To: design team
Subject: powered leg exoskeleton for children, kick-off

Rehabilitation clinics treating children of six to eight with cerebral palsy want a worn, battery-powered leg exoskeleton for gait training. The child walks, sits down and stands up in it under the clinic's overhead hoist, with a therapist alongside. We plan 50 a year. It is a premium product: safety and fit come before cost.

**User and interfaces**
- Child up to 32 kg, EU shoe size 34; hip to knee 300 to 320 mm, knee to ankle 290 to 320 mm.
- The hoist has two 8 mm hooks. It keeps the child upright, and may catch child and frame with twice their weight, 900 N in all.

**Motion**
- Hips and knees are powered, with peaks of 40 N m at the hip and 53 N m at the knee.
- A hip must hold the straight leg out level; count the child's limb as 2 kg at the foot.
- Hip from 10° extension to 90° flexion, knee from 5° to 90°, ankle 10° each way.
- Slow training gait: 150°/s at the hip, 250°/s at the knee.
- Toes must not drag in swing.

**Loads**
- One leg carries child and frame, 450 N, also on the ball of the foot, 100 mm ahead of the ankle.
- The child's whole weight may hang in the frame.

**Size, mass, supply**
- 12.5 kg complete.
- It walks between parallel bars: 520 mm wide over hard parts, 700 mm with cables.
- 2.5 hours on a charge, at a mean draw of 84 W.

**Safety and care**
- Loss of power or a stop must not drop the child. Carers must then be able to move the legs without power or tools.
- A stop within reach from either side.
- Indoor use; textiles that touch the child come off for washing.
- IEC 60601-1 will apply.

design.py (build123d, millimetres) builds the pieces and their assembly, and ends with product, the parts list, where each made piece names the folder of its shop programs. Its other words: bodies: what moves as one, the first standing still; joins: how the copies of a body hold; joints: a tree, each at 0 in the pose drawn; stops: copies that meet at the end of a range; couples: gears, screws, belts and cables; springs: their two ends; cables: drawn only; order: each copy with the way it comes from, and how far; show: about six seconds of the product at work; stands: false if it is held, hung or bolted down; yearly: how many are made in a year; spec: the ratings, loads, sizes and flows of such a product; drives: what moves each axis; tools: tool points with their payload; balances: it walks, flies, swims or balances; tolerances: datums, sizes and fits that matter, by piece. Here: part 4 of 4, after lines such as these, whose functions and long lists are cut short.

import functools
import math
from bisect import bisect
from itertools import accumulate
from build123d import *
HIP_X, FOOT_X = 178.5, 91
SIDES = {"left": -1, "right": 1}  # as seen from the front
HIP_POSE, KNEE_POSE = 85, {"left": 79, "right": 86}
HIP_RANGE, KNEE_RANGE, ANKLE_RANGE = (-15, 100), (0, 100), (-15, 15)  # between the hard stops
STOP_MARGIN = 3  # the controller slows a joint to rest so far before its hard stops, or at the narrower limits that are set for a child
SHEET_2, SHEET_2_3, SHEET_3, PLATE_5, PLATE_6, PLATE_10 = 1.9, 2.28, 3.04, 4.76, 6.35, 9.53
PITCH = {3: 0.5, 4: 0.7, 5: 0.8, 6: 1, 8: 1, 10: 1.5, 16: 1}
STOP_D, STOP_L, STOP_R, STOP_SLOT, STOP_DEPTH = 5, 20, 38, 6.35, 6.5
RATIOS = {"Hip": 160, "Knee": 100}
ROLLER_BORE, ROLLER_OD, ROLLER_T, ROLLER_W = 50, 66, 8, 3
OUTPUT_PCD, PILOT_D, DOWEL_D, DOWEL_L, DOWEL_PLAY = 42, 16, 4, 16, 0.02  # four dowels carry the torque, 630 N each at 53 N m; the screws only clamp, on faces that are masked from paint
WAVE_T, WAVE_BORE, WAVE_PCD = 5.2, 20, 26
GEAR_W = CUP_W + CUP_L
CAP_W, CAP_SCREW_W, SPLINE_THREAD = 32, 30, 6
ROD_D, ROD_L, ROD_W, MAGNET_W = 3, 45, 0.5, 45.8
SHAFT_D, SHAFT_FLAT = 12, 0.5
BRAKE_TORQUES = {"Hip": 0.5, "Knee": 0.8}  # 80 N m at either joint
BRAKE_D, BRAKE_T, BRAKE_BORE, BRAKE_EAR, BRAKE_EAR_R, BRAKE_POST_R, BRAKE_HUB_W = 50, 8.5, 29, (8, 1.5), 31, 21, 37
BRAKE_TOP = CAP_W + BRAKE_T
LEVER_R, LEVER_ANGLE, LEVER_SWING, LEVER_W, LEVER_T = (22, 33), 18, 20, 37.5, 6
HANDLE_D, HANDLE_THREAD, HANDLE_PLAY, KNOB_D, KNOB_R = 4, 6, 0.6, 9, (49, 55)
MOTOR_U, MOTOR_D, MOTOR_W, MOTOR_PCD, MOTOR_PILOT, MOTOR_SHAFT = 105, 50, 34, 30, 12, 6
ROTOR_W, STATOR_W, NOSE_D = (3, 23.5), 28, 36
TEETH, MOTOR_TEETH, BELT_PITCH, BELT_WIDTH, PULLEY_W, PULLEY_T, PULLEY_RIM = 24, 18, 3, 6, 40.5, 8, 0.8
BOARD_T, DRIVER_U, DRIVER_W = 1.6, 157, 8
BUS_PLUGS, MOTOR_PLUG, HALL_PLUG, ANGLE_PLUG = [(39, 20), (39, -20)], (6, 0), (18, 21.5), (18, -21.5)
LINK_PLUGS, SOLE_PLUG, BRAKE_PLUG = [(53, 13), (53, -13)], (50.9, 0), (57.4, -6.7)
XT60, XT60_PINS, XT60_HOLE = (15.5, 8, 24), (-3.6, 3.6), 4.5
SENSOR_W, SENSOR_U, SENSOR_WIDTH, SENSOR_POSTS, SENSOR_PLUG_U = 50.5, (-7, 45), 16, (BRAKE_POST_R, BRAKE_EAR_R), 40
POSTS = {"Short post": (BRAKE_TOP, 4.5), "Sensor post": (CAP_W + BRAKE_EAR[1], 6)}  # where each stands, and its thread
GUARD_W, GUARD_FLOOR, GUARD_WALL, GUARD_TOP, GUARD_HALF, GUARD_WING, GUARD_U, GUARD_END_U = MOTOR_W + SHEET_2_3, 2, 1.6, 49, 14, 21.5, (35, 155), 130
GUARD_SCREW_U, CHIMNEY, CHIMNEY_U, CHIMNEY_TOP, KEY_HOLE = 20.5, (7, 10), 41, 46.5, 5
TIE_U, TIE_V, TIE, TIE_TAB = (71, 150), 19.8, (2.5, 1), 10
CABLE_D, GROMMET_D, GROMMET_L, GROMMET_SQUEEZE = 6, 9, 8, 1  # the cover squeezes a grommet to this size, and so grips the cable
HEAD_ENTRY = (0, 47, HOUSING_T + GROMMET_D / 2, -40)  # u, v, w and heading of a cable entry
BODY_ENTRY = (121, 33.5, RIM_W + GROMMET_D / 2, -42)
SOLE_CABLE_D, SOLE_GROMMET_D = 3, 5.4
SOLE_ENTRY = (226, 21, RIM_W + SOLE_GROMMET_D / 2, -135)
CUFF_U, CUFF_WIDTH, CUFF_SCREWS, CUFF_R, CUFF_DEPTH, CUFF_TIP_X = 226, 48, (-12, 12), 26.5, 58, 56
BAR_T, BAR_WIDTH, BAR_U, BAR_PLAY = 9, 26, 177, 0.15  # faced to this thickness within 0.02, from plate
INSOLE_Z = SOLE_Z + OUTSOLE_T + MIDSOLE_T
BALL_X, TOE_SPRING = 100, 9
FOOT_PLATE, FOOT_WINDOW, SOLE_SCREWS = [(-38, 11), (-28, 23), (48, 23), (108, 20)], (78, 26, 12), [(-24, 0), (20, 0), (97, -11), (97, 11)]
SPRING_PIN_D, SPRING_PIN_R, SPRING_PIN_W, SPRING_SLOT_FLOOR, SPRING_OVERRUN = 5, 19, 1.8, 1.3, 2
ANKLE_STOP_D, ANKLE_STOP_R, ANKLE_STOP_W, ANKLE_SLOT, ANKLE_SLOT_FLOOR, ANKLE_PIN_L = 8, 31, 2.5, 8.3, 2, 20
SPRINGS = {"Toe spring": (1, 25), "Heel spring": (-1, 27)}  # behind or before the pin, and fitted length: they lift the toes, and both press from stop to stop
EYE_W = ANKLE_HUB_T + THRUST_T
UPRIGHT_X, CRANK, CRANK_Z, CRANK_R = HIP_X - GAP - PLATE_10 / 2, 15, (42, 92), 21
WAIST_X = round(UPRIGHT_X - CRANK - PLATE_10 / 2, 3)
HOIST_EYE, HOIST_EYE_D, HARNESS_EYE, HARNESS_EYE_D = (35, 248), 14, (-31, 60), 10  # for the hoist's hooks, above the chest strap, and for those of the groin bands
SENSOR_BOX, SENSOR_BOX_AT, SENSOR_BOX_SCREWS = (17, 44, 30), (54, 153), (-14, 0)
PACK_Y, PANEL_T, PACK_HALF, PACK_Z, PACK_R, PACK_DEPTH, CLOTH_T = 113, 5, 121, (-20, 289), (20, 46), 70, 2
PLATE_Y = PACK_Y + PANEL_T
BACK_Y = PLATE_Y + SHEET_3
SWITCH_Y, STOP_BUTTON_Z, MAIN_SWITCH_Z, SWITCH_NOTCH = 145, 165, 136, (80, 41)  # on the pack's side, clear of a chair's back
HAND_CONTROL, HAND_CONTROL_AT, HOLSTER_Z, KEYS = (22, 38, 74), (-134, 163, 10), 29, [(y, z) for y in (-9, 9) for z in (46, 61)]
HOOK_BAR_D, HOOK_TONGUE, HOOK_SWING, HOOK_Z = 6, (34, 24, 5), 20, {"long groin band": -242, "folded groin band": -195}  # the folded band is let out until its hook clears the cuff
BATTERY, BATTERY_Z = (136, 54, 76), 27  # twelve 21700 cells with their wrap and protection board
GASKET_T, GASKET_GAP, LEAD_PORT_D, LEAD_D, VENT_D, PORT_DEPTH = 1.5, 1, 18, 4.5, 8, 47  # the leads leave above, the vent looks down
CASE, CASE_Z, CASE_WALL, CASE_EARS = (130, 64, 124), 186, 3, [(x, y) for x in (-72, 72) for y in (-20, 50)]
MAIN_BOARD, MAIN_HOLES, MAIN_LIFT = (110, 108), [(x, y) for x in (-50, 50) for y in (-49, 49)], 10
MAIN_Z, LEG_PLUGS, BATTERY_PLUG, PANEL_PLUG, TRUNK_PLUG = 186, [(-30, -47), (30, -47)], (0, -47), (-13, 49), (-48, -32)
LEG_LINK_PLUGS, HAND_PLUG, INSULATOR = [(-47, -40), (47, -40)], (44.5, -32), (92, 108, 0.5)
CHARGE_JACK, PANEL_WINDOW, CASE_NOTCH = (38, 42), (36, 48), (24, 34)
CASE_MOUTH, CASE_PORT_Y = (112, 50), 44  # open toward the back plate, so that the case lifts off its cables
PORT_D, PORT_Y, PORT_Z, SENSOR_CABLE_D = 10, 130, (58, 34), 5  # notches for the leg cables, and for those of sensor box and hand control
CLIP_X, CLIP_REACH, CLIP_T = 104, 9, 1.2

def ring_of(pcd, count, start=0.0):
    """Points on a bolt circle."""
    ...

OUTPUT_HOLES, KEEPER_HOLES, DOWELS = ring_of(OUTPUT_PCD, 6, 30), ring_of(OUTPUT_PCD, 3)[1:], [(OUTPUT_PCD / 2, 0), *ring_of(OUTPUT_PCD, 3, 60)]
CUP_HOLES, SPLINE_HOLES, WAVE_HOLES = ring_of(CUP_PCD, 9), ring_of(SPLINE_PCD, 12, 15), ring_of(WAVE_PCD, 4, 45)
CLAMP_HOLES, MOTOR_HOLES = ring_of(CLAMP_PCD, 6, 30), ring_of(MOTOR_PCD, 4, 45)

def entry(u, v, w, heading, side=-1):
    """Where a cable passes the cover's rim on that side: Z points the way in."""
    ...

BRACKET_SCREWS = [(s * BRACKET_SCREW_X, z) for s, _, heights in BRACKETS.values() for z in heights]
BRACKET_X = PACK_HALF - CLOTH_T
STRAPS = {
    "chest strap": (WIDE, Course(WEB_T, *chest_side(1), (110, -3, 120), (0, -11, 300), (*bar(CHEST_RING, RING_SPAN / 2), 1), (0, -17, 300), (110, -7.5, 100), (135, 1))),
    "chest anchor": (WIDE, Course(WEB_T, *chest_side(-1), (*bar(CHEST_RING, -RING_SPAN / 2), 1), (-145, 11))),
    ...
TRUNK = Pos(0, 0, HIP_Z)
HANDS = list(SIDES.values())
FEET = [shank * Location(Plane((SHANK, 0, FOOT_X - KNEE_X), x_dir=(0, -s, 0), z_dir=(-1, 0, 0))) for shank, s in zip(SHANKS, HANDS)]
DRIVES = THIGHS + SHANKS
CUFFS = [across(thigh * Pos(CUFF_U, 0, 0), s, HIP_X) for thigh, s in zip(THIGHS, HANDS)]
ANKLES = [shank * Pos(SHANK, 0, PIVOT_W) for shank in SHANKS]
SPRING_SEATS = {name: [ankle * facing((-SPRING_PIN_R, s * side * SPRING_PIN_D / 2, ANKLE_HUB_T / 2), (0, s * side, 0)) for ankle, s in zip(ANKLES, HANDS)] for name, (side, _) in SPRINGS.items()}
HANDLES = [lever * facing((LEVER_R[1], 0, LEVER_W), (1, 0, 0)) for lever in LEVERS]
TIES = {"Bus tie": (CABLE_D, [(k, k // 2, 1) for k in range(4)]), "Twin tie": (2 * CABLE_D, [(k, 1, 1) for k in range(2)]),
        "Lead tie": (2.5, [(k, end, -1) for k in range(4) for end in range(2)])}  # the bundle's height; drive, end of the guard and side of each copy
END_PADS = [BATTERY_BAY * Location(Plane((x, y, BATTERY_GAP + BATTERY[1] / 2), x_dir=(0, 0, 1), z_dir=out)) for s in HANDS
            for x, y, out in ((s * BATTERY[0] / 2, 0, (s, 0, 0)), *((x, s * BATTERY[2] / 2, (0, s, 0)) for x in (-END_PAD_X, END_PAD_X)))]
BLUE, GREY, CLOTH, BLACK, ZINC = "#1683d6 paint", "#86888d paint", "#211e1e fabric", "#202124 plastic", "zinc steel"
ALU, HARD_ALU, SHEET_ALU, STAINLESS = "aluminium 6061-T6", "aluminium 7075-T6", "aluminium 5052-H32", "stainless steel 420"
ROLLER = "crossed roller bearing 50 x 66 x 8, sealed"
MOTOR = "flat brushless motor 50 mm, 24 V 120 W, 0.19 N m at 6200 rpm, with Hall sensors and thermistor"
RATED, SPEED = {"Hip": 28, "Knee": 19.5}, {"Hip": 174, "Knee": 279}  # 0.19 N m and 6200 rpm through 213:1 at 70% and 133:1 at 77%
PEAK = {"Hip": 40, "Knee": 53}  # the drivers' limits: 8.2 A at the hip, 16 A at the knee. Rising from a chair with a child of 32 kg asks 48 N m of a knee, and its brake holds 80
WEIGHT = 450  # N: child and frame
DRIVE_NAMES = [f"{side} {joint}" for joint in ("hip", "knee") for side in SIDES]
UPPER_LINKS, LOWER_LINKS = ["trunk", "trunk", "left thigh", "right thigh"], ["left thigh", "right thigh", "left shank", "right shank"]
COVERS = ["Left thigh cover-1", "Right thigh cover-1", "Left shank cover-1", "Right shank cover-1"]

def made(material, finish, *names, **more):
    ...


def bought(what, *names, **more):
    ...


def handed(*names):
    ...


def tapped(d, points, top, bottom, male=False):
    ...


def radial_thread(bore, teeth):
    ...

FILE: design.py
def gearing(joint):
    """The bought parts that are named for the hip or the knee."""
    gear_set, teeth = f"strain wave reducer set, size 20, {RATIOS[joint]}:1, short cup", MOTOR_TEETH
    brake = f"thin spring-applied brake {BRAKE_D} x {BRAKE_T}, {BRAKE_TORQUES[joint]} N m, 18 V 6 W, with hand release"
    socket = {"male": False, "d": 3, "pitch": PITCH[3], "from": [LEVER_R[1], 0, LEVER_W], "to": [LEVER_R[1] - HANDLE_THREAD - 1.5, 0, LEVER_W]}
    return {**bought(brake, f"{joint} brake", finish="steel", grams=68, threads=tapped(3, ring_of(2 * BRAKE_POST_R, 2), BRAKE_TOP, BRAKE_TOP - 6)),
            **bought(brake, f"{joint} brake hub", finish="steel", grams=10), **bought(brake, f"{joint} brake lever", finish="steel", grams=4, threads=[socket]),
            **bought(gear_set, f"{joint} flexspline", finish="steel", grams=23), **bought(gear_set, f"{joint} circular spline", finish="steel", grams=70),
            **bought(gear_set, f"{joint} wave generator", finish="steel", grams=40, threads=tapped(3, WAVE_HOLES, GEAR_W, GEAR_W - WAVE_T)),
            **bought(f"timing pulley HTD 3M, {teeth} teeth, bore 6", f"{joint} motor pulley", finish="aluminium", material=ALU, threads=radial_thread(MOTOR_SHAFT, teeth)),
            **bought(f"timing belt HTD {2 * MOTOR_U + BELT_PITCH * (TEETH + teeth) // 2}-3M-6", f"{joint} belt", finish="black rubber", material="rubber CR", grams=4)}


def joint_of(k):
    return list(RATIOS)[k // 2]


def of(k, *names):
    """The copies that belong to drive or leg k; (name, n) where it has n of them. A name in lower case is the hip's or the knee's own."""
    pairs = [name if isinstance(name, tuple) else (name, 1) for name in names]
    return [f"{joint_of(k)} {name}-{k % 2 + 1}" if name.islower() else f"{name}-{k * n + i + 1}" for name, n in pairs for i in range(n)]


def point(place, *at):
    return [round(v, 2) for v in (place * Pos(*at)).position]


def way(place, *along):
    return [round(v, 5) for v in (place * Pos(*along)).position - place.position]


def put(copies, side, travel=40):
    return {"put": copies, "from": list(side), "travel": travel}


def laid(copies, how="threaded"):
    return {"put": copies, "in_place": how}


def group(name, side, travel, *steps):
    return [{"group": name, "steps": list(steps)}, put(["@" + name], side, travel)]


# Every screw without a lock nut goes in with medium threadlocker, which also seals the threads that open into the gear.
# Screws that go through or into plastics have a dry nylon patch instead, as the liquid cracks ABS
PIECES = {
    **made(ALU, BLUE, "Drive housing", "Thigh wedge"),
    **made(HARD_ALU, "aluminium", "Output hub", "Output flange", "Ankle bar"),
    **made(ALU, "aluminium", "Clamp ring", "Gear cap", "Pelvic band", "Cross tube", "Harness bar", "Harness spacer", "Ankle hub"),
    **made("spring steel", "steel", *SPRINGS),
    **made("stainless steel 304", "stainless steel", "Strap plate"),
    **made("alloy steel 42CrMo4", "blackened steel", "Input shaft"),
    **made("brass C360", "brass", "Magnet cup"),
    **made("phosphor bronze", "bronze", "Ankle bush"),
    **made(SHEET_ALU, "aluminium", "Motor mount", "Back plate", "Switch bracket", "Strap bracket"),
    **made(SHEET_ALU, BLUE, *handed("upright")),
    **made(SHEET_ALU, GREY, *handed("calf shell"), "Shank plate", "Hip disc", "Knee disc"),
    **made(HARD_ALU, GREY, "Thigh cuff", *handed("thigh plate")),
    **made(ALU, GREY, "Ankle block"),
    **made(STAINLESS, "stainless steel", *handed("stirrup"), "Ankle pin"),
    **made("PETG", GREY, *handed("thigh cover", "shank cover")),
    **made("ABS", "#86888d plastic", "Lumbar shell"),
    **made("ABS", BLACK, "Control case"),
    **made("ABS V0", BLACK, "Battery case"),
    **made("ASA", BLACK, "Belt guard"),  # it lies on the motor's warm mount
    **made("foam", "black foam", "Battery gasket"),  # closed-cell silicone foam
    **made("FR4", "#1c6b34 plastic", "Driver board", "Angle board", "Main board"),
    **made("fabric", CLOTH, "Pack front", "Pack back", "Pack gusset", "Pack rim", "Shoulder strap", "Shoulder edging", "Top binding", "Seat band", "Seat hem", *(name.capitalize() for name in STRAPS)),
    **made("fabric", "#4a3420 fabric", "Back mesh"),
    **gearing("Hip"), **gearing("Knee"),
    **bought(ROLLER, "Roller outer ring", "Roller inner ring", finish="steel", grams=42),
    **bought("BEARING 686", "Nose bearing outer ring", "Nose bearing inner ring"),
    **bought("BEARING 6801", "Cap bearing outer ring", "Cap bearing inner ring"),
    **bought(MOTOR, "Motor stator", finish="aluminium", grams=110, threads=tapped(3, MOTOR_HOLES, MOTOR_W, MOTOR_W - 5.5)),
    **bought(MOTOR, "Motor rotor", finish="steel", grams=85),
    **bought("timing pulley HTD 3M, 24 teeth, bore 12", "Gear pulley", finish="aluminium", material=ALU, grams=7, threads=radial_thread(SHAFT_D, TEETH)),
    **bought("shaft seal 54 x 61 x 2.5", "Lip seal", finish="black rubber", material="rubber NBR", grams=3),  # a thin section that is made to order
    **bought("ORING 55x1", "Seat O-ring", "Cap O-ring"),
    **bought("MAGNET 6x2.5", "Magnet"),  # magnetised across its diameter
    **bought(f"ISO2338 {ROD_D}x{ROD_L}", "Magnet rod"), **bought("ISO2338 5x14", "Band dowel"),
    **bought(f"hardened dowel pin {STOP_D} m6 x {STOP_L}", "Stop pin", finish="steel", material="bearing steel 100Cr6"),
    **bought(f"hardened dowel pin {DOWEL_D} m6 x {DOWEL_L}", "Dowel", finish="steel", material="bearing steel 100Cr6"),
    **bought(f"hardened stainless dowel pin {ANKLE_STOP_D} m6 x {ANKLE_PIN_L}", "Ankle stop pin", finish="stainless steel", material=STAINLESS),
    **bought(f"hardened stainless dowel pin {SPRING_PIN_D} m6 x {ANKLE_PIN_L}", "Ankle spring pin", finish="stainless steel", material=STAINLESS),
    **bought("screw-in handle M3 with red knob", "Release handle", finish="red plastic", grams=2.5, threads=tapped(3, [(0, 0)], 0, -HANDLE_THREAD, male=True)),
    **bought("cable tie 2.5 x 100", *TIES, finish=BLACK, material="PA6", grams=0.2),
    **bought("polymer thrust washer 16 x 30 x 1", "Ankle washer", finish=BLACK, material="acetal (POM)"),
    **bought("self-adhesive insulating film 92 x 108 x 0.5", "Insulating film", finish=BLACK, material="PC V0"),
    **bought("round spacer 4.3 x 7 x 6", "Sole spacer", finish="stainless steel", material="stainless steel 304"),
    **{name: {"bought": f"hexagon spacer M3 x {SENSOR_W - foot:g}, male and female", "finish": "brass", "material": "brass C360",
              "threads": tapped(3, [(0, 0)], 0, -thread, male=True) + tapped(3, [(0, 0)], SENSOR_W - foot, SENSOR_W - foot - 7)} for name, (foot, thread) in POSTS.items()},
    **bought("round spacer 3.2 x 6 x 4", "Driver spacer", finish="aluminium", material=ALU, grams=0.2),
    **bought("thermal gap pad 16 x 34 x 4.5, self-adhesive", "Thermal pad", finish="#8fa8c0 rubber", material="silicone", grams=5),
    **bought("XT60 header and angled plug, 30 A, 60 A for a minute", "Bus plug", "Leg plug", "Battery plug", finish="yellow plastic", material="PA6", grams=7),
    **bought("JST PH header and plug, 4 ways", "Link plug", "Leg link plug", finish="white plastic", material="PA6", grams=0.4),
    **bought("JST PH header and plug, 2 ways", "Brake plug", finish="white plastic", material="PA6", grams=0.2),
    **bought("Micro-Fit 3.0 header and plug, 6 ways, 8.5 A a way", "Motor plug", finish=BLACK, material="PA6", grams=2.5),
    **bought("JST PH header and plug, 6 ways", "Signal plug", finish="white plastic", material="PA6", grams=0.6),
    **bought("JST PH header and plug, 8 ways", "Hand control plug", finish="white plastic", material="PA6", grams=0.8),
    **bought("JST PH header and plug, 9 ways", "Panel plug", finish="white plastic", material="PA6", grams=0.9),
    **bought("JST ZH header and plug, 6 ways", "Angle plug", finish="white plastic", material="PA6", grams=0.4),
    **bought("JST ZH header and plug, 4 ways", "Sole plug", "Trunk sensor plug", finish="white plastic", material="PA6", grams=0.4),
    **bought("JST SH header and plug, 6 ways", "Angle board plug", finish="white plastic", material="PA6", grams=0.2),
    **bought("hand control with four keys, USB socket and latching stop button (two contacts, normally closed), serial, 12 V, on 1.5 m of coiled cord", "Hand control", finish=BLACK, grams=110),
    **bought("sleeve grommet 6 x 10 x 8", "Grommet", finish="black rubber", material="rubber EPDM", grams=0.5),
    **bought("sleeve grommet 3 x 6 x 8", "Sole grommet", finish="black rubber", material="rubber EPDM", grams=0.2),
    **bought("P-clip for 6 mm cable", "Leg cable clip", finish=BLACK, material="PA6"), **bought("P-clip for 5 mm cable", "Sensor cable clip", finish=BLACK, material="PA6"),
    **bought("lithium-ion battery 6S2P, 22.2 V 10 Ah 50 A, with protection board (trips at 60 A) and thermistor", "Battery", finish="#2a4f9a plastic", grams=980),
    **bought("self-adhesive foam pad 110 x 40 x 6", "Battery pad", finish="black foam", material="foam", grams=2),
    **bought("self-adhesive foam pad 30 x 40 x 2", "End pad", finish="black foam", material="foam", grams=0.2),
    **bought("split grommet for two 4.5 mm leads, 18 mm hole", "Battery grommet", finish="black rubber", material="silicone", grams=2),
    **bought("self-adhesive vent, acrylic membrane on nylon, 14 mm", "Battery vent", finish="white plastic", material="PA6", grams=0.1),
    **bought("emergency stop button 16 mm, latching, two contacts, normally closed, 24 V 3 A", "Stop button", finish="red plastic", grams=22, threads=tapped(16, [(0, 0)], 0, -12, male=True)),
    **bought("ISO4035 M16x1", "Stop button nut"), **bought("SWITCH rocker", "Main switch"), **bought("JACK 5.5x2.1", "Charge jack"), **bought("ISO4035 M8x1", "Charge jack nut"),
    **bought("panel light pipe 3 x 54", "Light pipe", finish="clear", material="PC", grams=0.5),
    **bought("nine-axis inertial sensor with CAN bus, 12 V, boxed", "Sensor box", finish="#cfcac2 plastic", grams=35, threads=tapped(3, [(y, 0) for y in SENSOR_BOX_SCREWS], 0, 7)),
    **bought("force-sensing insole, size 34", "Insole", finish="#c9b3a8 fabric", material="foam", grams=25),
    **{f"{side} {part}": {"bought": f"child's sneaker with two tabs, size 34, {side.lower()}", **words} for side in ("Left", "Right") for part, words in (
        ("outsole", {"finish": "black rubber", "material": "rubber", "grams": 90}), ("midsole", {"finish": "#e6e6e2 plastic", "material": "foam", "grams": 55}),
        ("upper", {"finish": "#26221f fabric", "material": "fabric", "grams": 75}))},
    **bought("piping cord 3.6 mm", "Piping", finish=CLOTH, material="fabric", grams=6), **bought("coil zip 1040 mm, two sliders", "Zip", finish=CLOTH, material="PA6", grams=18),
    **bought("webbing ring 50 mm", "Strap ring", finish=BLACK, material="acetal (POM)", grams=3),
    **bought("webbing ring 38 mm", "Shank ring", "Ankle ring", finish="#303236 plastic", material="acetal (POM)", grams=2.5),
    **bought("side-release buckle 38 mm, with a ladder lock at each end", "Thigh buckle", finish="#303236 plastic", material="acetal (POM)", grams=16),
    **bought("snap hook with locking slide for 75 mm webbing, 2 kN", "Harness hook", finish="#303236 paint", material=HARD_ALU),
    **bought("ISO4026 M10x8", "Spring screw"), **bought("STANDOFF M3x10", "Standoff"), **bought("INSERT M3x6", "Cover insert"),
    **bought("ISO7089 M4", "Mount washer", "Battery washer"), **bought("ISO7089 M5", "Band washer"), **bought("ISO7040 M5", "Back nut"), **bought("ISO10511 M4", "Sole nut"),
    **bought("large washer 3.2 x 12 x 1", "Pack washer", "Strap washer", finish="blackened steel", material="stainless steel 304"),
    **bought("large washer 4.3 x 12 x 1", "Sole washer", finish="blackened steel", material="stainless steel 304"),
    **bought("ISO10642 M4x12", "Hub screw", finish=ZINC), **bought("ISO10642 M6x25", "Ankle screw", finish=ZINC),
    **bought("ISO7380 M4x6", "Bracket screw"), **bought("ISO7380 M4x8", "Tab screw", "Battery screw", finish=ZINC), **bought("ISO7380 M4x10", "Chest screw"),
    **bought("ISO4026 M3x4", "Gear set screw", "Motor set screw"),
    **bought("ISO4762 M3x10", "Clamp screw"), **bought("ISO4762 M3x12", "Cover screw"), **bought("ISO4762 M3x14", "Spline screw"),
    **bought("ISO4762 M4x10", "Flexspline screw"), **bought("ISO4762 M4x12", "Mount screw"), **bought("ISO4762 M5x16", "Band screw", finish=ZINC),
    **bought("ISO10642 M3x8", "Wave screw"), **bought("ISO10642 M3x10", "Keeper screw"), **bought("ISO10642 M3x14", "Sensor box screw"), **bought("ISO10642 M4x16", "Sole screw", finish=ZINC),
    **bought("ISO7380 M3x5", "Guard screw"), **bought("ISO7380 M3x8", "Pack screw"), **bought("ISO7380 M3x12", "Driver screw"),
    **bought("ISO7380 M3x6", "Motor screw", "Angle board screw", "Main board screw", "Case screw", "Clip screw", "Strap screw", "Brake screw"),
    **bought("ISO7380 M4x10", "Shell screw", finish=ZINC), **bought("ISO7380 M5x30", "Harness screw", finish=ZINC),
    **bought("ISO7380 M4x20", "Knee screw", finish=ZINC), **bought("ISO7380 M4x22", "Hip screw", finish=ZINC),
    **bought("ISO7380 M5x8", "Cuff screw", finish=ZINC), **bought("ISO7380 M5x12", "Shank screw", finish=ZINC),
    **bought("ISO7380 M5x16", "Thigh screw", "Block screw", finish=ZINC), **bought("ISO7380 M5x20", "Bar screw", finish=ZINC), **bought("ISO7380 M5x25", "Wedge screw", "Back screw", finish=ZINC),
}

BODIES = {name: [] for name in ("trunk", *LOWER_LINKS, "left foot", "right foot")}
JOINTS, COUPLES, JOINS, MOTORS, STOPS, COILS = [], [], [], [], [], []
DRIVER_PLUGS = [("Bus plug", 2), ("Link plug", 2), "Motor plug", "Brake plug", "Signal plug", "Angle plug", "Sole plug"]
DRIVE_TIES = [[f"{name}-{i + 1}" for name, (_, copies) in TIES.items() for i, copy in enumerate(copies) if copy[0] == k] for k in range(len(DRIVES))]
for k, (name, drive, upper, lower) in enumerate(zip(DRIVE_NAMES, DRIVES, UPPER_LINKS, LOWER_LINKS)):
    BODIES[upper] += of(k, "Roller inner ring", "Output hub", ("Dowel", len(DOWELS)), "Output flange", ("Keeper screw", 2), "flexspline", ("Flexspline screw", len(CUP_HOLES)), "Nose bearing outer ring",
                        "Magnet rod", "Magnet cup", "Magnet")
    BODIES[lower] += [COVERS[k], *DRIVE_TIES[k], *of(k, "Drive housing", "Lip seal", "Roller outer ring", "Clamp ring", ("Clamp screw", 6), "Stop pin", "circular spline", "Cap bearing outer ring",
                                     "Gear cap", "Seat O-ring", "Cap O-ring", ("Spline screw", len(SPLINE_HOLES)), "Motor mount", ("Mount washer", 4), ("Mount screw", 4), "Motor stator", ("Motor screw", 4), "belt",
                                     "brake", "Brake screw", "Belt guard", ("Guard screw", 2), *POSTS, "Angle board", "Angle board plug", ("Angle board screw", 2), "Thermal pad", ("Driver spacer", 3), "Driver board",
                                     ("Driver screw", 3), *DRIVER_PLUGS, ("Cover insert", 4), ("Cover screw", 4))]
    BODIES[f"{name} input"] = of(k, "Input shaft", "wave generator", ("Wave screw", 4), "Nose bearing inner ring", "Cap bearing inner ring", "brake hub", "Gear pulley", "Gear set screw")
    BODIES[f"{name} release"] = of(k, "brake lever", "Release handle")
    BODIES[f"{name} rotor"] = of(k, "Motor rotor", "motor pulley", "Motor set screw")
    axis, pose, limits = ([-1, 0, 0], HIP_POSE, HIP_RANGE) if k < 2 else ([1, 0, 0], KNEE_POSE[name.split()[0]], KNEE_RANGE)  # flexion is positive
    JOINTS += [{"name": name, "type": "hinge", "on": upper, "moves": lower, "at": point(drive, 0, 0, ROLLER_W + ROLLER_T / 2), "axis": axis, "range": [a - pose for a in limits]},
               {"name": f"{name} input", "type": "hinge", "on": lower, "moves": f"{name} input", "at": point(drive, 0, 0, CAP_W), "axis": axis},
               {"name": f"{name} rotor", "type": "hinge", "on": lower, "moves": f"{name} rotor", "at": point(drive, MOTOR_U, 0, MOTOR_W), "axis": axis},
               {"name": f"{name} release", "type": "hinge", "on": lower, "moves": f"{name} release", "at": point(drive, 0, 0, LEVER_W), "axis": way(drive, 0, 0, 1),
                "range": [0, LEVER_SWING], "holds_by": of(k, "brake", "brake lever")}]  # the brake's own springs return it
    COUPLES += [{"follows": f"{name} input", "drive": name, "ratio": RATIOS[joint_of(k)], "between": of(k, "wave generator", "flexspline"), "unit": True},
                {"follows": f"{name} rotor", "drive": f"{name} input", "between": of(k, "motor pulley", "Gear pulley"), "belt": of(k, "belt")[0]}]
    MOTORS.append({"joint": name, "by": of(k, "Motor stator", "Motor rotor"), "rated": RATED[joint_of(k)], "peak": PEAK[joint_of(k)], "speed": SPEED[joint_of(k)], "brake": True})
    link = ["Left upright-1", "Right upright-1", "Left thigh plate-1", "Right thigh plate-1"][k]
    STOPS += [{"joint": name, "at": a - pose, "between": [link, f"Stop pin-{k + 1}"]} for a in limits]
    STOPS += [{"joint": f"{name} release", "at": a, "between": of(k, "brake lever", "brake")} for a in (0, LEVER_SWING)]
    JOINS += [[*of(k, *pair), how] for *pair, how in (
        ("Lip seal", "Drive housing", "press"), ("Stop pin", "Drive housing", "press"), ("Magnet rod", "Output hub", "press"),
        ("Magnet cup", "Magnet rod", "press"), ("Magnet", "Magnet cup", "glue"), ("Nose bearing inner ring", "Input shaft", "press"),
        ("Cap bearing inner ring", "Input shaft", "press"), ("Thermal pad", "Drive housing", "glue"), ("Angle board plug", "Angle board", "solder"))]
    JOINS += [[dowel, f"Output hub-{k + 1}", "press"] for dowel in of(k, ("Dowel", len(DOWELS)))] + [[tie, f"Belt guard-{k + 1}", "tie"] for tie in DRIVE_TIES[k]]
    JOINS += [[insert, COVERS[k], "press"] for insert in of(k, ("Cover insert", 4))]  # melted in
    JOINS += [[plug, f"Driver board-{k + 1}", "solder"] for plug in of(k, *DRIVER_PLUGS)]  # only the header is soldered: its plug pulls out, but is drawn as one with it

GROMMETS = [of(0, ("Grommet", 2)), of(1, ("Grommet", 2)), ["Grommet-5", "Sole grommet-1"], ["Grommet-6", "Sole grommet-2"]]
JOINS += [[grommet, cover, "press"] for some, cover in zip(GROMMETS, COVERS) for grommet in some]
SHOES = [[f"{side} {part}-1" for part in ("outsole", "midsole", "upper")] for side in ("Left", "Right")]
for k, side in enumerate(SIDES):
    hand = side.capitalize()
    BODIES[f"{side} thigh"] += [f"{hand} thigh plate-1", *GROMMETS[k], *of(k, "Thigh wedge", ("Thigh screw", 2), ("Wedge screw", 4), "Thigh cuff", ("Cuff screw", 2), "Thigh strap",
                                                                           "Thigh loop", "Thigh buckle", "Knee disc", ("Knee screw", 6))]
    BODIES[f"{side} shank"] += [f"{hand} calf shell-1", *GROMMETS[k + 2], *of(k, "Shank plate", ("Shank screw", 4), "Ankle block", ("Block screw", 4), "Ankle bar", ("Bar screw", 2),
                                "Shank strap", "Shank ring", "Shank tab", "Ankle strap", "Ankle ring", "Ankle bush", "Ankle stop pin", "Ankle spring pin",
                                "Strap plate", ("Tab screw", 2), "Strap washer", "Strap screw")]
    BODIES[f"{side} foot"] += [*SHOES[k], f"{hand} stirrup-1", *of(k, *((name, len(SOLE_SCREWS)) for name in ("Sole screw", "Sole spacer", "Sole washer", "Sole nut")), "Insole",
                                              "Ankle hub", ("Hub screw", 4), "Ankle pin", "Ankle washer", "Ankle screw", *SPRINGS, ("Spring screw", 2))]
    JOINTS.append({"name": f"{side} ankle", "type": "hinge", "on": f"{side} shank", "moves": f"{side} foot", "at": point(ANKLES[k], 0, 0, EYE_W + BAR_T / 2), "axis": [-1, 0, 0],
                   "range": list(ANKLE_RANGE), "lifted": True})
    STOPS += [{"joint": f"{side} ankle", "at": a, "between": of(k, "Ankle hub", "Ankle stop pin")} for a in ANKLE_RANGE]
    COILS += [{"copy": f"{name}-{k + 1}", "from": [f"{side} shank", point(seats[k], 0, 0, 0)], "to": [f"{side} foot", point(seats[k], 0, 0, SPRINGS[name][1])]}
              for name, seats in SPRING_SEATS.items()]
    JOINS += [[*of(k, *pair), how] for *pair, how in (
        ("Ankle bush", "Ankle bar", "press"), ("Ankle stop pin", "Ankle bar", "press"), ("Ankle spring pin", "Ankle bar", "press"),
        # a strap is sewn to itself, round the bar of its ring; simplified. The thigh straps are sewn in loops through the cuff's slots, and only threaded through their buckle
        ("Shank strap", "Shank ring", "sew"), ("Shank strap", "Shank tab", "sew"),
        ("Ankle strap", "Ankle ring", "sew"))]
    JOINS += [[f"Insole-{k + 1}", SHOES[k][1], "glue"]]  # by tape that peels off, so that the sole screws can be reached

MAIN_PLUGS = of(0, ("Leg plug", 2), ("Leg link plug", 2), "Battery plug", "Panel plug", "Trunk sensor plug", "Hand control plug")
GROIN_BANDS = [f"{name.capitalize()}-1" for name in HOOK_Z]
PACK_TRIM = ["Back mesh-1", "Shoulder strap-1", "Shoulder strap-2", "Pack wing-1", "Pack wing-2", "Piping-1"]
JOINS += [[piece, "Back mesh-1" if "strap" in piece else "Pack front-1", "sew"] for piece in PACK_TRIM]
JOINS += [[piece, "Pack gusset-1", "sew"] for piece in ("Zip-1", "Control holster-1")] + [[piece, "Pack rim-1", "sew"] for piece in ("Zip-1", "Pack back-1")]
for k, band in enumerate(GROIN_BANDS):
    JOINS += [[*of(k, *pair), "sew"] for pair in (("Shoulder edging", "Shoulder strap"), ("Seat hem", "Seat band"))]
    JOINS += [["Top binding-1", *of(k, "Shoulder edging"), "sew"], [*of(k, "Seat band"), band, "sew"], [band, *of(k, "Harness hook"), "tie"]]
JOINS += [["Piping-2", "Pack back-1", "sew"], ["Hand control-1", "Control holster-1", "clamp"],
          # these straps are sewn to themselves, in a loop round the ring's bar; the waist belt's loops through shell and band close on sewn-on tape, so that it comes off for washing; simplified
          ["Strap ring-1", "Chest anchor-1", "sew"], ["Strap ring-2", "Waist anchor-1", "sew"], ["Waist strap-1", "Lumbar shell-1", "sew"], ["Waist anchor-1", "Lumbar shell-1", "sew"],
          ["Main switch-1", "Switch bracket-1", "snap"], ["Light pipe-1", "Control case-1", "glue"], ["Insulating film-1", "Back plate-1", "glue"],
          ["Battery grommet-1", "Battery case-1", "press"], ["Battery vent-1", "Battery case-1", "glue"], ["Battery gasket-1", "Back plate-1", "glue"],
          *([pad, "Battery-1", "glue"] for pad in of(0, ("Battery pad", 2), ("End pad", len(END_PADS)))), *([dowel, "Pelvic band-1", "press"] for dowel in of(0, ("Band dowel", 4))),
          *([plug, "Main board-1", "solder"] for plug in MAIN_PLUGS),  # only the header
          *([standoff, "Back plate-1", "press"] for standoff in of(0, ("Standoff", 4)))]


def drive_steps(k):
    """A drive is built and tried on the bench."""
    name, out, inside, along = DRIVE_NAMES[k], way(DRIVES[k], 0, 0, 1), way(DRIVES[k], 0, 0, -1), way(DRIVES[k], 1, 0, 0)
    return [
        {"put": of(k, "Drive housing")}, put(of(k, "Lip seal"), inside, 12),
        *group(f"{name} output", out, 40, {"put": of(k, "Output hub")}, put(of(k, "Roller inner ring", "Roller outer ring"), inside, 20), put(of(k, ("Dowel", len(DOWELS))), inside, 20)),
        put(of(k, "Clamp ring"), out), put(of(k, ("Clamp screw", 6)), out), put(of(k, "Stop pin"), inside), put(of(k, "Output flange"), inside), put(of(k, ("Keeper screw", 2)), inside),
        put(of(k, "flexspline"), out), put(of(k, ("Flexspline screw", len(CUP_HOLES))), out), put(of(k, "Seat O-ring"), out), put(of(k, "circular spline"), out),
        *group(f"{name} input", out, 40, {"put": of(k, "Input shaft")}, put(of(k, "wave generator"), inside), put(of(k, ("Wave screw", 4)), out),
               put(of(k, "Cap bearing outer ring", "Cap bearing inner ring"), out), put(of(k, "Nose bearing outer ring", "Nose bearing inner ring"), inside, 12)),
        *group(f"{name} cap", out, 40, {"put": of(k, "Gear cap")}, put(of(k, "Cap O-ring"), inside, 10)),
        put(of(k, ("Spline screw", len(SPLINE_HOLES))), out), put(of(k, "brake", "brake hub", "brake lever"), out), put(of(k, "Brake screw"), out),
        put(of(k, "Gear pulley"), out), put(of(k, "Gear set screw"), along, 10),
        *group(f"{name} magnet", out, 60, {"put": of(k, "Magnet cup")}, put(of(k, "Magnet rod"), inside, 15), put(of(k, "Magnet"), out, 10)),
        *group(f"{name} motor", out, 50, {"put": of(k, "Motor stator", "Motor rotor")}, put(of(k, "Motor mount"), out, 50), put(of(k, ("Motor screw", 4)), out),
               put(of(k, "motor pulley"), out), put(of(k, "Motor set screw"), along, 15)),
        put(of(k, ("Mount washer", 4)), out, 12), put(of(k, ("Mount screw", 4)), out, 14), put(of(k, "Belt guard"), out, 20), put(of(k, ("Guard screw", 2)), out, 20),
        laid(of(k, "belt"), "wound"), put(of(k, *POSTS), out),
        *group(f"{name} angle board", out, 20, {"put": of(k, "Angle board")}, put(of(k, "Angle board plug"), inside, 10)), put(of(k, ("Angle board screw", 2)), out),
        put(of(k, "Thermal pad", ("Driver spacer", 3)), out),
        *group(f"{name} driver", out, 40, {"put": of(k, "Driver board")}, put(of(k, *DRIVER_PLUGS), out, 10)), put(of(k, ("Driver screw", 3)), out),
        laid(DRIVE_TIES[k], "tied"),
    ]


def cover_steps(k):
    """A cover goes on, and comes off, with the drive on its link."""
    out, inside = way(DRIVES[k], 0, 0, 1), way(DRIVES[k], 0, 0, -1)
    return [*group(f"{DRIVE_NAMES[k]} cover", out, 60, {"put": [COVERS[k]]}, put(of(k, ("Cover insert", 4)), inside, 15), put(GROMMETS[k], inside, 20)),
            put(of(k, ("Cover screw", 4)), inside), put(of(k, "Release handle"), way(HANDLES[k], 0, 0, 1), 25)]


TOE_FIRST = 22  # a foot plate goes into its shoe at this slant


def leg_steps(k):
    side, s = list(SIDES.items())[k]
    hand, out, inside, up, below = side.capitalize(), [s, 0, 0], [-s, 0, 0], way(FEET[k], 0, 0, 1), way(FEET[k], 0, 0, -1)
    thigh = [*drive_steps(k), put(of(k, "Thigh wedge"), inside), put([f"{hand} thigh plate-1"], inside), put(of(k, ("Thigh screw", 2), ("Wedge screw", 4)), inside)]
    shank = [*drive_steps(k + 2), put(of(k, "Shank plate"), inside), put(of(k, ("Shank screw", 4)), inside), put(of(k, "Ankle block"), inside), put(of(k, ("Block screw", 4)), inside),
             *cover_steps(k + 2),
             *group(f"{side} ankle bar", inside, 30, {"put": of(k, "Ankle bar")}, put(of(k, "Ankle bush"), out, 10), put(of(k, "Ankle stop pin", "Ankle spring pin"), inside, 15)),
             put([f"{hand} calf shell-1"], inside, 20), put(of(k, ("Bar screw", 2)), inside, 20)]
    count, tilt = len(SOLE_SCREWS), math.radians(TOE_FIRST)
    built, toe_first = group(f"{side} stirrup", way(FEET[k], -math.cos(tilt), 0, math.sin(tilt)), 180,
                             {"put": [f"{hand} stirrup-1"]}, put(of(k, "Ankle hub"), out, 15), put(of(k, ("Hub screw", 4)), inside, 15), put(of(k, ("Sole screw", count)), up))
    toe_first["turn"] = {"at": point(FEET[k], FOOT_PLATE[-1][0], 0, INSOLE_Z), "axis": way(FEET[k], 0, 1, 0), "angle": TOE_FIRST}
    shoe = [{"put": SHOES[k]}, built, toe_first, *(put(of(k, (name, count)), below) for name in ("Sole spacer", "Sole washer", "Sole nut")), laid(of(k, "Insole"))]
    springs = [put([copy], way(seats[k], 0, 0, 1)) for i, (name, seats) in enumerate(SPRING_SEATS.items()) for copy in (*of(k, name), *of(2 * k + i, "Spring screw"))]
    return [
        *group(f"{side} thigh", out, 30, *thigh), put(of(k, "Hip disc"), inside, 15), put(of(k, ("Hip screw", 6)), inside, 30),
        *group(f"{side} shank", out, 12, *shank), put(of(k, "Knee disc"), inside, 15), put(of(k, ("Knee screw", 6)), inside, 30),
        put(of(k, "Ankle washer"), inside, 10), *group(f"{side} shoe", inside, 14, *shoe), *(put(of(k, name), out, 25) for name in ("Ankle pin", "Ankle screw")), *springs, *cover_steps(k),
        *group(f"{side} cuff", way(CUFFS[k], 0, 1, 0), 120, {"put": of(k, "Thigh cuff")}, put(of(k, "Thigh buckle"), ABOVE), laid(of(k, "Thigh loop")), laid(of(k, "Thigh strap"))),
        put(of(k, ("Cuff screw", 2)), inside, 20),
        *group(f"{side} shank strap", way(FEET[k], 1, 0, 0), 90, {"put": of(k, "Shank tab")}, put(of(k, "Shank ring"), FORE), laid(of(k, "Shank strap"))),
        put(of(k, "Strap plate"), inside, 8), put(of(k, ("Tab screw", 2)), inside, 10),
        put(of(k, "Ankle ring"), FORE), laid(of(k, "Ankle strap")), *(put(of(k, name), inside, 8) for name in ("Strap washer", "Strap screw")),
    ]


FORE, AFT, ABOVE, BELOW = [0, -1, 0], [0, 1, 0], [0, 0, 1], [0, 0, -1]
LEFT, RIGHT = [-1, 0, 0], [1, 0, 0]
# Back pad, hood, harness and straps are each sewn on the bench, and only screwed on, or closed on tape like the waist belt; all come off for washing
ORDER = [
    {"put": ["Pelvic band-1"]}, put(of(0, ("Band dowel", 2)), LEFT, 15), put(of(1, ("Band dowel", 2)), RIGHT, 15),
    *group("back", FORE, 200, {"put": ["Back plate-1"]}, put(of(0, ("Standoff", 4)), FORE, 15), put(["Insulating film-1"], AFT, 15)),
    put(of(0, ("Back screw", 4)), FORE), put(["Cross tube-1"], AFT), put(of(0, ("Back nut", 4)), AFT),
    put(["Left upright-1"], LEFT), put(of(0, ("Band washer", 4)), LEFT), put(of(0, ("Band screw", 4)), LEFT),
    *group("right upright", RIGHT, 40, {"put": ["Right upright-1"]}, put(["Sensor box-1"], RIGHT), put(of(0, ("Sensor box screw", 2)), LEFT)),
    put(of(1, ("Band washer", 4)), RIGHT), put(of(1, ("Band screw", 4)), RIGHT),
    *group("pack front", FORE, 200, {"put": ["Pack front-1"]}, *(put([piece], FORE) for piece in PACK_TRIM), put(of(0, ("Shoulder edging", 2)), FORE), put(["Top binding-1"], FORE)),
    put(of(0, ("Pack washer", 4)), FORE), put(of(0, ("Pack screw", 4)), FORE),
    put(["Battery gasket-1"], AFT),
    *group("battery", AFT, 70, {"put": ["Battery-1"]}, put(["Battery pad-1"], AFT), put(["Battery pad-2"], FORE), *(put(of(k, "End pad"), way(place, 0, 0, 1)) for k, place in enumerate(END_PADS))),
    *group("battery case", AFT, 70, {"put": ["Battery case-1"]}, put(["Battery vent-1"], BELOW)), put(["Battery grommet-1"], ABOVE, 10),
    put(of(0, ("Battery washer", 4)), AFT, 70), put(of(0, ("Battery screw", 4)), AFT, 70),
    *group("switches", AFT, 60, {"put": ["Switch bracket-1"]}, put(["Stop button-1"], RIGHT), put(["Stop button nut-1"], LEFT)), put(["Strap bracket-1"], AFT),
    put(of(0, ("Bracket screw", len(BRACKET_SCREWS))), AFT), put(["Main switch-1"], RIGHT, 20),
    *group("main board", AFT, 40, {"put": ["Main board-1"]}, put(MAIN_PLUGS, AFT, 10)), put(of(0, ("Main board screw", 4)), AFT),
    *group("case", AFT, 70, {"put": ["Control case-1"]}, put(["Charge jack-1"], AFT), put(["Charge jack nut-1"], FORE, 70), put(["Light pipe-1"], AFT, 60)),
    put(of(0, ("Case screw", 4)), AFT), put(of(0, ("Leg cable clip", 2), ("Sensor cable clip", 2)), AFT), put(of(0, ("Clip screw", 4)), AFT),
    *group("pack", AFT, 100, {"put": ["Pack gusset-1"]}, *(put([piece], AFT) for piece in ("Zip-1", "Pack rim-1", "Pack back-1", "Piping-2")), put(["Control holster-1"], LEFT)),
    put(["Strap ring-1"], FORE), laid(["Chest anchor-1"]), laid(["Chest strap-1"]),
    *(put(copies, side, 12) for k, side in enumerate((LEFT, RIGHT)) for copies in (of(k + 2, "Strap plate"), of(k, ("Chest screw", 2)))), put(["Hand control-1"], ABOVE, 50),
    *group("lumbar shell", FORE, 200, {"put": ["Lumbar shell-1"]}, put(of(0, ("Harness spacer", 4)), AFT)), put(of(0, ("Shell screw", 2)), RIGHT), put(of(1, ("Shell screw", 2)), LEFT),
    put(["Strap ring-2"], FORE), laid(["Waist anchor-1"]), laid(["Waist strap-1"]),
    *(step for k, side in enumerate(SIDES) for step in (
        *group(f"{side} harness", FORE, 20, {"put": of(k, "Seat band")}, put(of(k, "Seat hem"), ABOVE, 10), put(of(k, "Harness hook"), FORE), laid([GROIN_BANDS[k]]),
               put(of(k, "Harness bar"), (LEFT, RIGHT)[k], 80)),
        put(of(k, ("Harness screw", 2)), AFT))),
    *leg_steps(0), *leg_steps(1),
]


def cable(d, *stretches):
    """A cable through stretches (body, frame, points); at each point it runs on the circle through that point and its neighbours."""
    stations = [(body, (place * Pos(*at)).position) for body, place, points in stretches for at in points]
    chords = [b - a for (_, a), (_, b) in zip(stations, stations[1:])]
    ways = [p / p.length ** 2 + q / q.length ** 2 for p, q in zip(chords[:1] + chords, chords + chords[-1:])]
    return {"d": d, "finish": "black rubber", "through": [[body, [round(v, 2) for v in at], [round(v, 4) for v in along.normalized()]] for (body, at), along in zip(stations, ways)]}


def sided(points, sign, axis=1):
    return [tuple(sign * v if i == axis else v for i, v in enumerate(at)) for at in points]


def passing(where, *steps):
    """Points on the line through a cable entry."""
    return [tuple(entry(*where, 1).offset(step).origin) for step in steps]


def on_driver(at, height):
    return DRIVER_U + at[0], at[1], DRIVER_W + BOARD_T + height


def on_main(at, height):
    return -at[0], PLATE_Y + MAIN_LIFT + BOARD_T + height, MAIN_Z + at[1]


def on_lid(at, depth):
    return -at[0], BACK_Y + CASE[1] - depth, CASE_Z + at[1]


def port(x, *steps):
    return [(x, BACK_Y + CASE_PORT_Y, CASE_Z - CASE[2] / 2 + step) for step in steps]


def clipped(z, d):
    """Through a cable clip, and on to the notch beside it."""
    return [(CLIP_X + step, BACK_Y + CLIP_T + d / 2, z) for step in (-8, -4, 4, 8)] + [(PACK_HALF + 6, PORT_Y - 3, z)]

# Electrics
# 22.2 V: battery (50 A) - 2 x 4 mm2 - XT60 - main board. Its own 3 A fuse and the main switch feed a 12 V 2 A step-down converter for all logic and for the relays' coils.
# 22.2 V drives, for each leg (11.6 A rated, 24 A peak): 25 A fuse - MOSFET switch - 30 A relay - leg plug - bus cable - hip driver - bus cable - knee driver.
#   The relay closes first, with no voltage across it; the MOSFETs then raise the rail in 20 ms, with 0.8 A. Either cuts the leg, and the controller tries each before it arms.
#   A bus cable has 2 x 2 mm2 (FEP) to its XT60 plugs, and 4 x 0.14 mm2 for 12 V, CAN and the brake rail to its link plugs. It always arrives at a driver's pins and leaves by its sockets.
#   The knee drivers end the CAN bus with 120 ohm.
# Motors (5.8 A rated, 16 A peak): three-phase bridge on the driver - motor plug (two ways and 2 x 0.75 mm2 a phase, 17 A) - motor lead.
# 22.2 V brake rail (4 x 0.33 A): main switch - two contacts of the brake relay in series - link plugs - brake plug - a MOSFET on the driver. It has no path from the drive rail,
#   so a falling leg can't feed it. The brakes' springs close them at any stop or loss of power; the red handle behind each joint lifts its brake while it is held.
#   The coils are wound for 18 V, the battery's lowest; the driver pulses the MOSFET to a mean of 18 V to lift a brake, and after 0.2 s to 9 V, which keeps it lifted.
# Controllers: BOOT0 is grounded on the main board. On a driver that pin reads a Hall sensor, so its option bytes (nSWBOOT0 = 0, nBOOT0 = 1) are set when it is programmed.
# Stop: each button has two contacts. One chain feeds all three relays' coils from 12 V, the other returns them, and the MOSFET switches' gates, to ground. Either chain, opened
#   at either button, cuts motors and brakes without any processor, and leaves the logic alive; a short in the hand control's cord bridges one contact of four.
# Hall sensors with the winding's thermistor (signal plug) and angle board (angle plug), 3.3 V, 20 mA; if the two disagree, a belt has failed, and the driver closes its brake.
#   Insoles: sole plug of the knee drivers. No two plugs of a board fit each other's sockets unless they carry the same nets.
# Sensor box (12 V, 50 mA, CAN): trunk sensor plug. Hand control (12 V, 30 mA, serial): hand control plug; it commands the gait, re-arms after a stop, and takes a child's settings by USB.
# Stop button, main switch and charge jack (25.2 V, 2 A): panel plug. Status lamp: on the main board, under the light pipe.
HIP_LOOP = [(160, 136, 53), (192, 143, 40), (223, 143, 20), (262, 126, -8), (290, 105, -15), (299, 84, 8)]
KNEE_LOOP = [(109, 41, 42), (117, 29, 68), (132, 12, 90), (158, -8, 95), (178, -40, 84)]
KNEE_SLACK = [(92, 128, 44), (132, 138, 28), (156, 112, 14), (134, 88, 2), (100, 76, 6), (97, 54, 19)]  # it hangs behind the shank, and pays out as the leg straightens
SOLE_SLACK = [(296, 43, -40), (274, 37, -31), (252, 34, -26), (238, 42, -17), (236, 53, -2), (241, 48, 15)]  # a bow above the ankle strap pays out for the longest shank with its toes up
XT60_SIDE = XT60[2] - 3
OUTLET, INLET = (on_driver((x - XT60[0] / 2, y), XT60_SIDE) for x, y in BUS_PLUGS)


def tied(end, drop, aside=0.0):
    """Through the tie at that end of the belt guard, so far under its floor."""
    return TIE_U[end], TIE_V + aside, GUARD_W - drop


def to_inlet(side):
    """From the guard's tail on that side. All four driver boards lie the same way round, so on one side a cable has to cross over."""
    return [*sided([tied(1, CABLE_D / 2)], side), *([(156, 18.8, 33.2), (164, 12, 36), (170, 0, 38.5), (177, -14, 34.5)] if side > 0 else [(157, -19.8, 33.1), (170, -20, 32.3)]), INLET]


def from_outlet(side):
    return [OUTLET, *([(170, 20, 29)] if side > 0 else [(178, 14, 31.5), (170, 0, 32.5), (162, -14, 29)]), *sided([tied(1, 1.5 * CABLE_D), (139, 21, 25.5), (131, 24.8, 23.3)], side)]


CABLES = []
for k, (side, s) in enumerate(SIDES.items()):
    hip, knee, thigh, shank = DRIVES[k], DRIVES[k + 2], f"{side} thigh", f"{side} shank"
    CABLES += [
        cable(CABLE_D, ("trunk", TRUNK, sided([on_main((LEG_PLUGS[0][0], LEG_PLUGS[0][1] - XT60[1] / 2), XT60_SIDE), (31, 155, 126), (36, 163, 112), (52, 166, 94), (73, 159, 77), (83, 140, 63),
                                               *clipped(PORT_Z[0], CABLE_D), *HIP_LOOP], s, 0)),
              (thigh, hip, sided([(-60, 53, 99), (-44, 67, 62), (-23, 65, 33), *passing(HEAD_ENTRY, -8, 6), (16, 38.5, 27.5), (27, 31.6, 28), (35.3, 22, 29.5), (43, 15.5, 31.5), (53, 14, 33),
                                  tied(0, CABLE_D / 2), (86, 19.6, 33), (105, 21.3, 33), (126, 20.2, 33)], -s) + to_inlet(-s))),
        cable(CABLE_D, (thigh, hip, from_outlet(-s) + sided([*passing(BODY_ENTRY, 6, -7), *KNEE_LOOP], -s)),
              (shank, knee, sided([*KNEE_SLACK, *passing(BODY_ENTRY, -7, 6), (129.5, 25.5, 24.5), (136, 21.3, 29.5), (143, 20, 32.8)], s) + to_inlet(s))),
        cable(2, ("trunk", TRUNK, sided([on_main(LEG_LINK_PLUGS[0], 8), (44, 147, 143), (39, 153, 132), on_main((LEG_PLUGS[0][0] - 2, LEG_PLUGS[0][1] - XT60[1] / 2), XT60_SIDE)], s, 0))),
        cable(SOLE_CABLE_D, (f"{side} foot", FEET[k], sided([(-19, 20, -46), (-24, 25, -30), (-33, 27, -6)], s)),
              (shank, knee, sided([*SOLE_SLACK, *passing(SOLE_ENTRY, -8, 3), (217, 8, 25), on_driver(SOLE_PLUG, 6)], s))),
    ]
    for body, drive, v, ends in ((thigh, hip, s, (-1, 1)), (shank, knee, -s, (-1,))):
        hall = [(150, 21, 24), (165, 21.5, 25)] if v > 0 else [(143, -15, 22), (151, 0, 19.5), (159, 15, 20), (168, 21, 22.5)]
        angle = [(156, 20.3, 35), (165, 17, 38), (172, 4, 40.5), (176, -8, 35), (176, -15, 26)] if v > 0 else [(156, -21.3, 34.5), (164, -22, 31), (172, -22, 24)]
        brake = sided([(41, 9, 33), (50, 0, 27), (60, -12, 29)] if v == s else [(44, 13, 33.5), (58, 15, 34.5)], -s)
        CABLES += [
            cable(4, (body, drive, sided([(119, 19, STATOR_W), (126, 19.5, 29.5), (136, 18.5, 29), (146, 12, 30), (155, 5, 33.5), (161, 1, 32.5), on_driver(MOTOR_PLUG, 17.6)], v))),
            cable(2.5, (body, drive, sided([(114, 21.5, STATOR_W), (122, 24.5, 29), (134, 22.5, 24.5)], v) + [*hall, on_driver(HALL_PLUG, 8)])),
            cable(2, (body, drive, [*sided([(0, BRAKE_D / 2, 36), (10, 28.5, 36), (24, 23, 35.5), (33, 15, 34.5)], -s), *brake,
                                    *sided([tied(0, 1.1, -1.5), (78, 18.3, 35.1), (88, 18.2, 35.2), (105, 19.2, 35.2), (128, 18.3, 35.2), (142, 18.3, 35.2), tied(1, 1, -1.5), (156, 17.5, 35.2), (163, 13.5, 39), (172, 8, 45)], v),
                                    (190, 0, 43), (208, -5.5, 32), on_driver(BRAKE_PLUG, 8)])),
            cable(2.5, (body, drive, [(SENSOR_PLUG_U, 0, SENSOR_W - 3), (CHIMNEY_U, 0, 39), *sided([(43.5, 2, 33), (50, 9, 30.5), (57, 16.5, 31.5), (64, 20.3, 34), tied(0, 1.25, 1.3), (88, 21, 35), (105, 21.8, 35),
                                                                                                   (128, 21, 35), (142, 21.1, 35), tied(1, 1.25, 1.3)], v), *angle, on_driver(ANGLE_PLUG, 6)])),
            *(cable(2, (body, drive, sided([OUTLET, (187, 14, 31), (194, 11, 30), (205, 12, 26), on_driver(LINK_PLUGS[0], 8)], end))) for end in ends),
        ]
COIL_R, COIL_PITCH, COIL_TURNS = 14, 5.5, 6  # the hand control's cord; its outer turns are left off
COILED = [(HAND_CONTROL_AT[0] - 8 + COIL_R * math.sin(a), HAND_CONTROL_AT[1] - COIL_R * math.cos(a), HAND_CONTROL_AT[2] - 52 + COIL_PITCH * a / math.tau)
          for a in (k * math.tau / 6 for k in range(6 * COIL_TURNS + 1))]
CABLES += [
    *(cable(LEAD_D, ("trunk", TRUNK, [on_main((x, BATTERY_PLUG[1] - XT60[1] / 2), XT60_SIDE), (-x, 156, 124), (-x, 165, 100),
                                      *((-x, BACK_Y + PORT_DEPTH, BATTERY_Z + BATTERY[2] / 2 + step) for step in (10, 0))])) for x in XT60_PINS),
    cable(SENSOR_CABLE_D, ("trunk", TRUNK, [on_main(TRUNK_PLUG, 6), (48, 152, 152), (50, 164, 138), *port(50, -4), (66, 175, 94), (79, 166, 60), (82, 138, 37), *clipped(PORT_Z[1], SENSOR_CABLE_D),
                               (170, 152, 24), (207, 165, 18), (232, 156, 26), (236, 138, 52), (214, 112, 98), (188, 96, 135), (177, 84, 150),
                               (WAIST_X + PLATE_10 + 8, SENSOR_BOX_AT[0] + SENSOR_BOX[1] / 2, SENSOR_BOX_AT[1])])),
    cable(SENSOR_CABLE_D, ("trunk", TRUNK, [on_main(HAND_PLUG, 8), *sided([(47, 152, 152), (50, 164, 138), *port(50, -4), (66, 175, 94), (79, 166, 60), (82, 138, 37), *clipped(PORT_Z[1], SENSOR_CABLE_D),
                                                                          (148, 128, 26), (160, 132, -6), (157, 142, -34)], -1, 0), *COILED, (-133, 157, -2), HAND_CONTROL_AT])),
    cable(2.5, ("trunk", TRUNK, [on_main((PANEL_PLUG[0] + 4, PANEL_PLUG[1]), 8), on_main((PANEL_PLUG[0] + 4, PANEL_PLUG[1]), 14), on_lid(CHARGE_JACK, 22), on_lid(CHARGE_JACK, 13)])),
    *(cable(2.5, ("trunk", TRUNK, [on_main((PANEL_PLUG[0] + x, PANEL_PLUG[1]), 8), (20 - x, 150, 228 + x), (38 - x, 152, 206 + x), (CASE[0] / 2 - 10, 147, CASE_Z + 4 + x), (CASE[0] / 2 + 6, 146, CASE_Z + x),
                                   (BRACKET_X - depth - 10, SWITCH_Y, z + 4), (BRACKET_X - depth, SWITCH_Y, z)])) for x, z, depth in ((-4, MAIN_SWITCH_Z, 17), (0, STOP_BUTTON_Z, 26))),
]


def stance(left_hip, left_knee, right_hip, right_knee, seconds):
    """A move to these flexions."""
    return {"move": {"left hip": left_hip - HIP_POSE, "left knee": left_knee - KNEE_POSE["left"], "right hip": right_hip - HIP_POSE, "right knee": right_knee - KNEE_POSE["right"]},
            "seconds": seconds}


STRAIGHT, TRAILING = KNEE_RANGE[0] + STOP_MARGIN, HIP_RANGE[0] + STOP_MARGIN
STIRRUPS = [f"{name}-1" for name in handed("stirrup")]
# Hip and knee of the swinging leg, then of the other: once the knee is bent, the toes clear the floor even with the ankle at its stop, 15 degrees down.
# The first step, from standing, must yet be changed: there hip and knee have to bend alike, so that the foot rises level
SWING = [(0, 80, 12, 6), (45, 80, 0, 6), (45, 30, -6, 8), (26, 6, TRAILING, 12)]
STRIDE = SWING + [pose[2:] + pose[:2] for pose in SWING]
# Dowel holes are reamed with their pieces screwed together, before the drive or the trunk is built; the pieces are marked and stay a set
REAMED_TOGETHER = [["Output hub", "Output flange"], *([link, piece] for link in (*handed("upright"), *handed("thigh plate")) for piece in ("Output hub", "Output flange")),
                   *([upright, "Pelvic band"] for upright in handed("upright"))]

product = {
    "name": "Pediatric lower limb exoskeleton",
    "yearly": 50,
    "pieces": PIECES,
    "bodies": BODIES,
    "joins": JOINS,
    "joints": JOINTS,
    "stops": STOPS,
    "couples": COUPLES,
    "springs": COILS,
    "drives": MOTORS,
    "tools": [{"on": stirrup, "at": point(foot, 0, 0, INSOLE_Z), "payload_kg": 2} for stirrup, foot in zip(STIRRUPS, FEET)],  # a child's 5 kg leg, taken at the foot
    "cables": CABLES,
    "order": ORDER,
    "tolerances": {"together": REAMED_TOGETHER},
    "show": [stance(0, STRAIGHT, 0, STRAIGHT, 1.4), *(stance(*pose, 0.6) for pose in STRIDE), stance(HIP_POSE, KNEE_POSE["left"], HIP_POSE, KNEE_POSE["right"], 1.4)],
    "balances": True,  # it walks with the child in it, and a hoist, hooked into the eyes of the uprights, keeps both upright
    "stands": False,
    "spec": {"grams": 12500, "volts": 22.2, "watts": 84, "run_hours": 2.5,
             "loads": [*({"joint": name, "newton_metres": PEAK[joint_of(k)]} for k, name in enumerate(DRIVE_NAMES)),
                       *({"on": f"Thigh cuff-{k + 1}", "newtons": round(PEAK["Hip"] / CUFF_U * 1000), "way": way(cuff, 0, -1, 0), "at": point(cuff, FOOT_X, -CUFF_DEPTH, 0)}
                         for k, cuff in enumerate(CUFFS)),  # the hip's peak torque
                       *({"on": copy, "newtons": WEIGHT, "way": ABOVE, "at": point(TRUNK, s * (UPRIGHT_X - CRANK), HOIST_EYE[0], HOIST_EYE[1] + HOIST_EYE_D / 2)}
                         for copy, s in zip(("Left upright-1", "Right upright-1"), HANDS)),  # the hoist catches child and frame, with twice their weight
                       *({"on": stirrup, "newtons": WEIGHT, "way": way(foot, 0, 0, 1), "at": point(foot, BALL_X, 0, INSOLE_Z)} for stirrup, foot in zip(STIRRUPS, FEET)),  # standing on the ball of one foot
                       *({"joint": f"{side} ankle", "newton_metres": WEIGHT * BALL_X / 1000} for side in SIDES),
                       *({"on": copy, "newtons": 160, "way": BELOW} for copy in of(0, ("Harness bar", 2)))]},  # a child of 32 kg, hanging in the harness
}
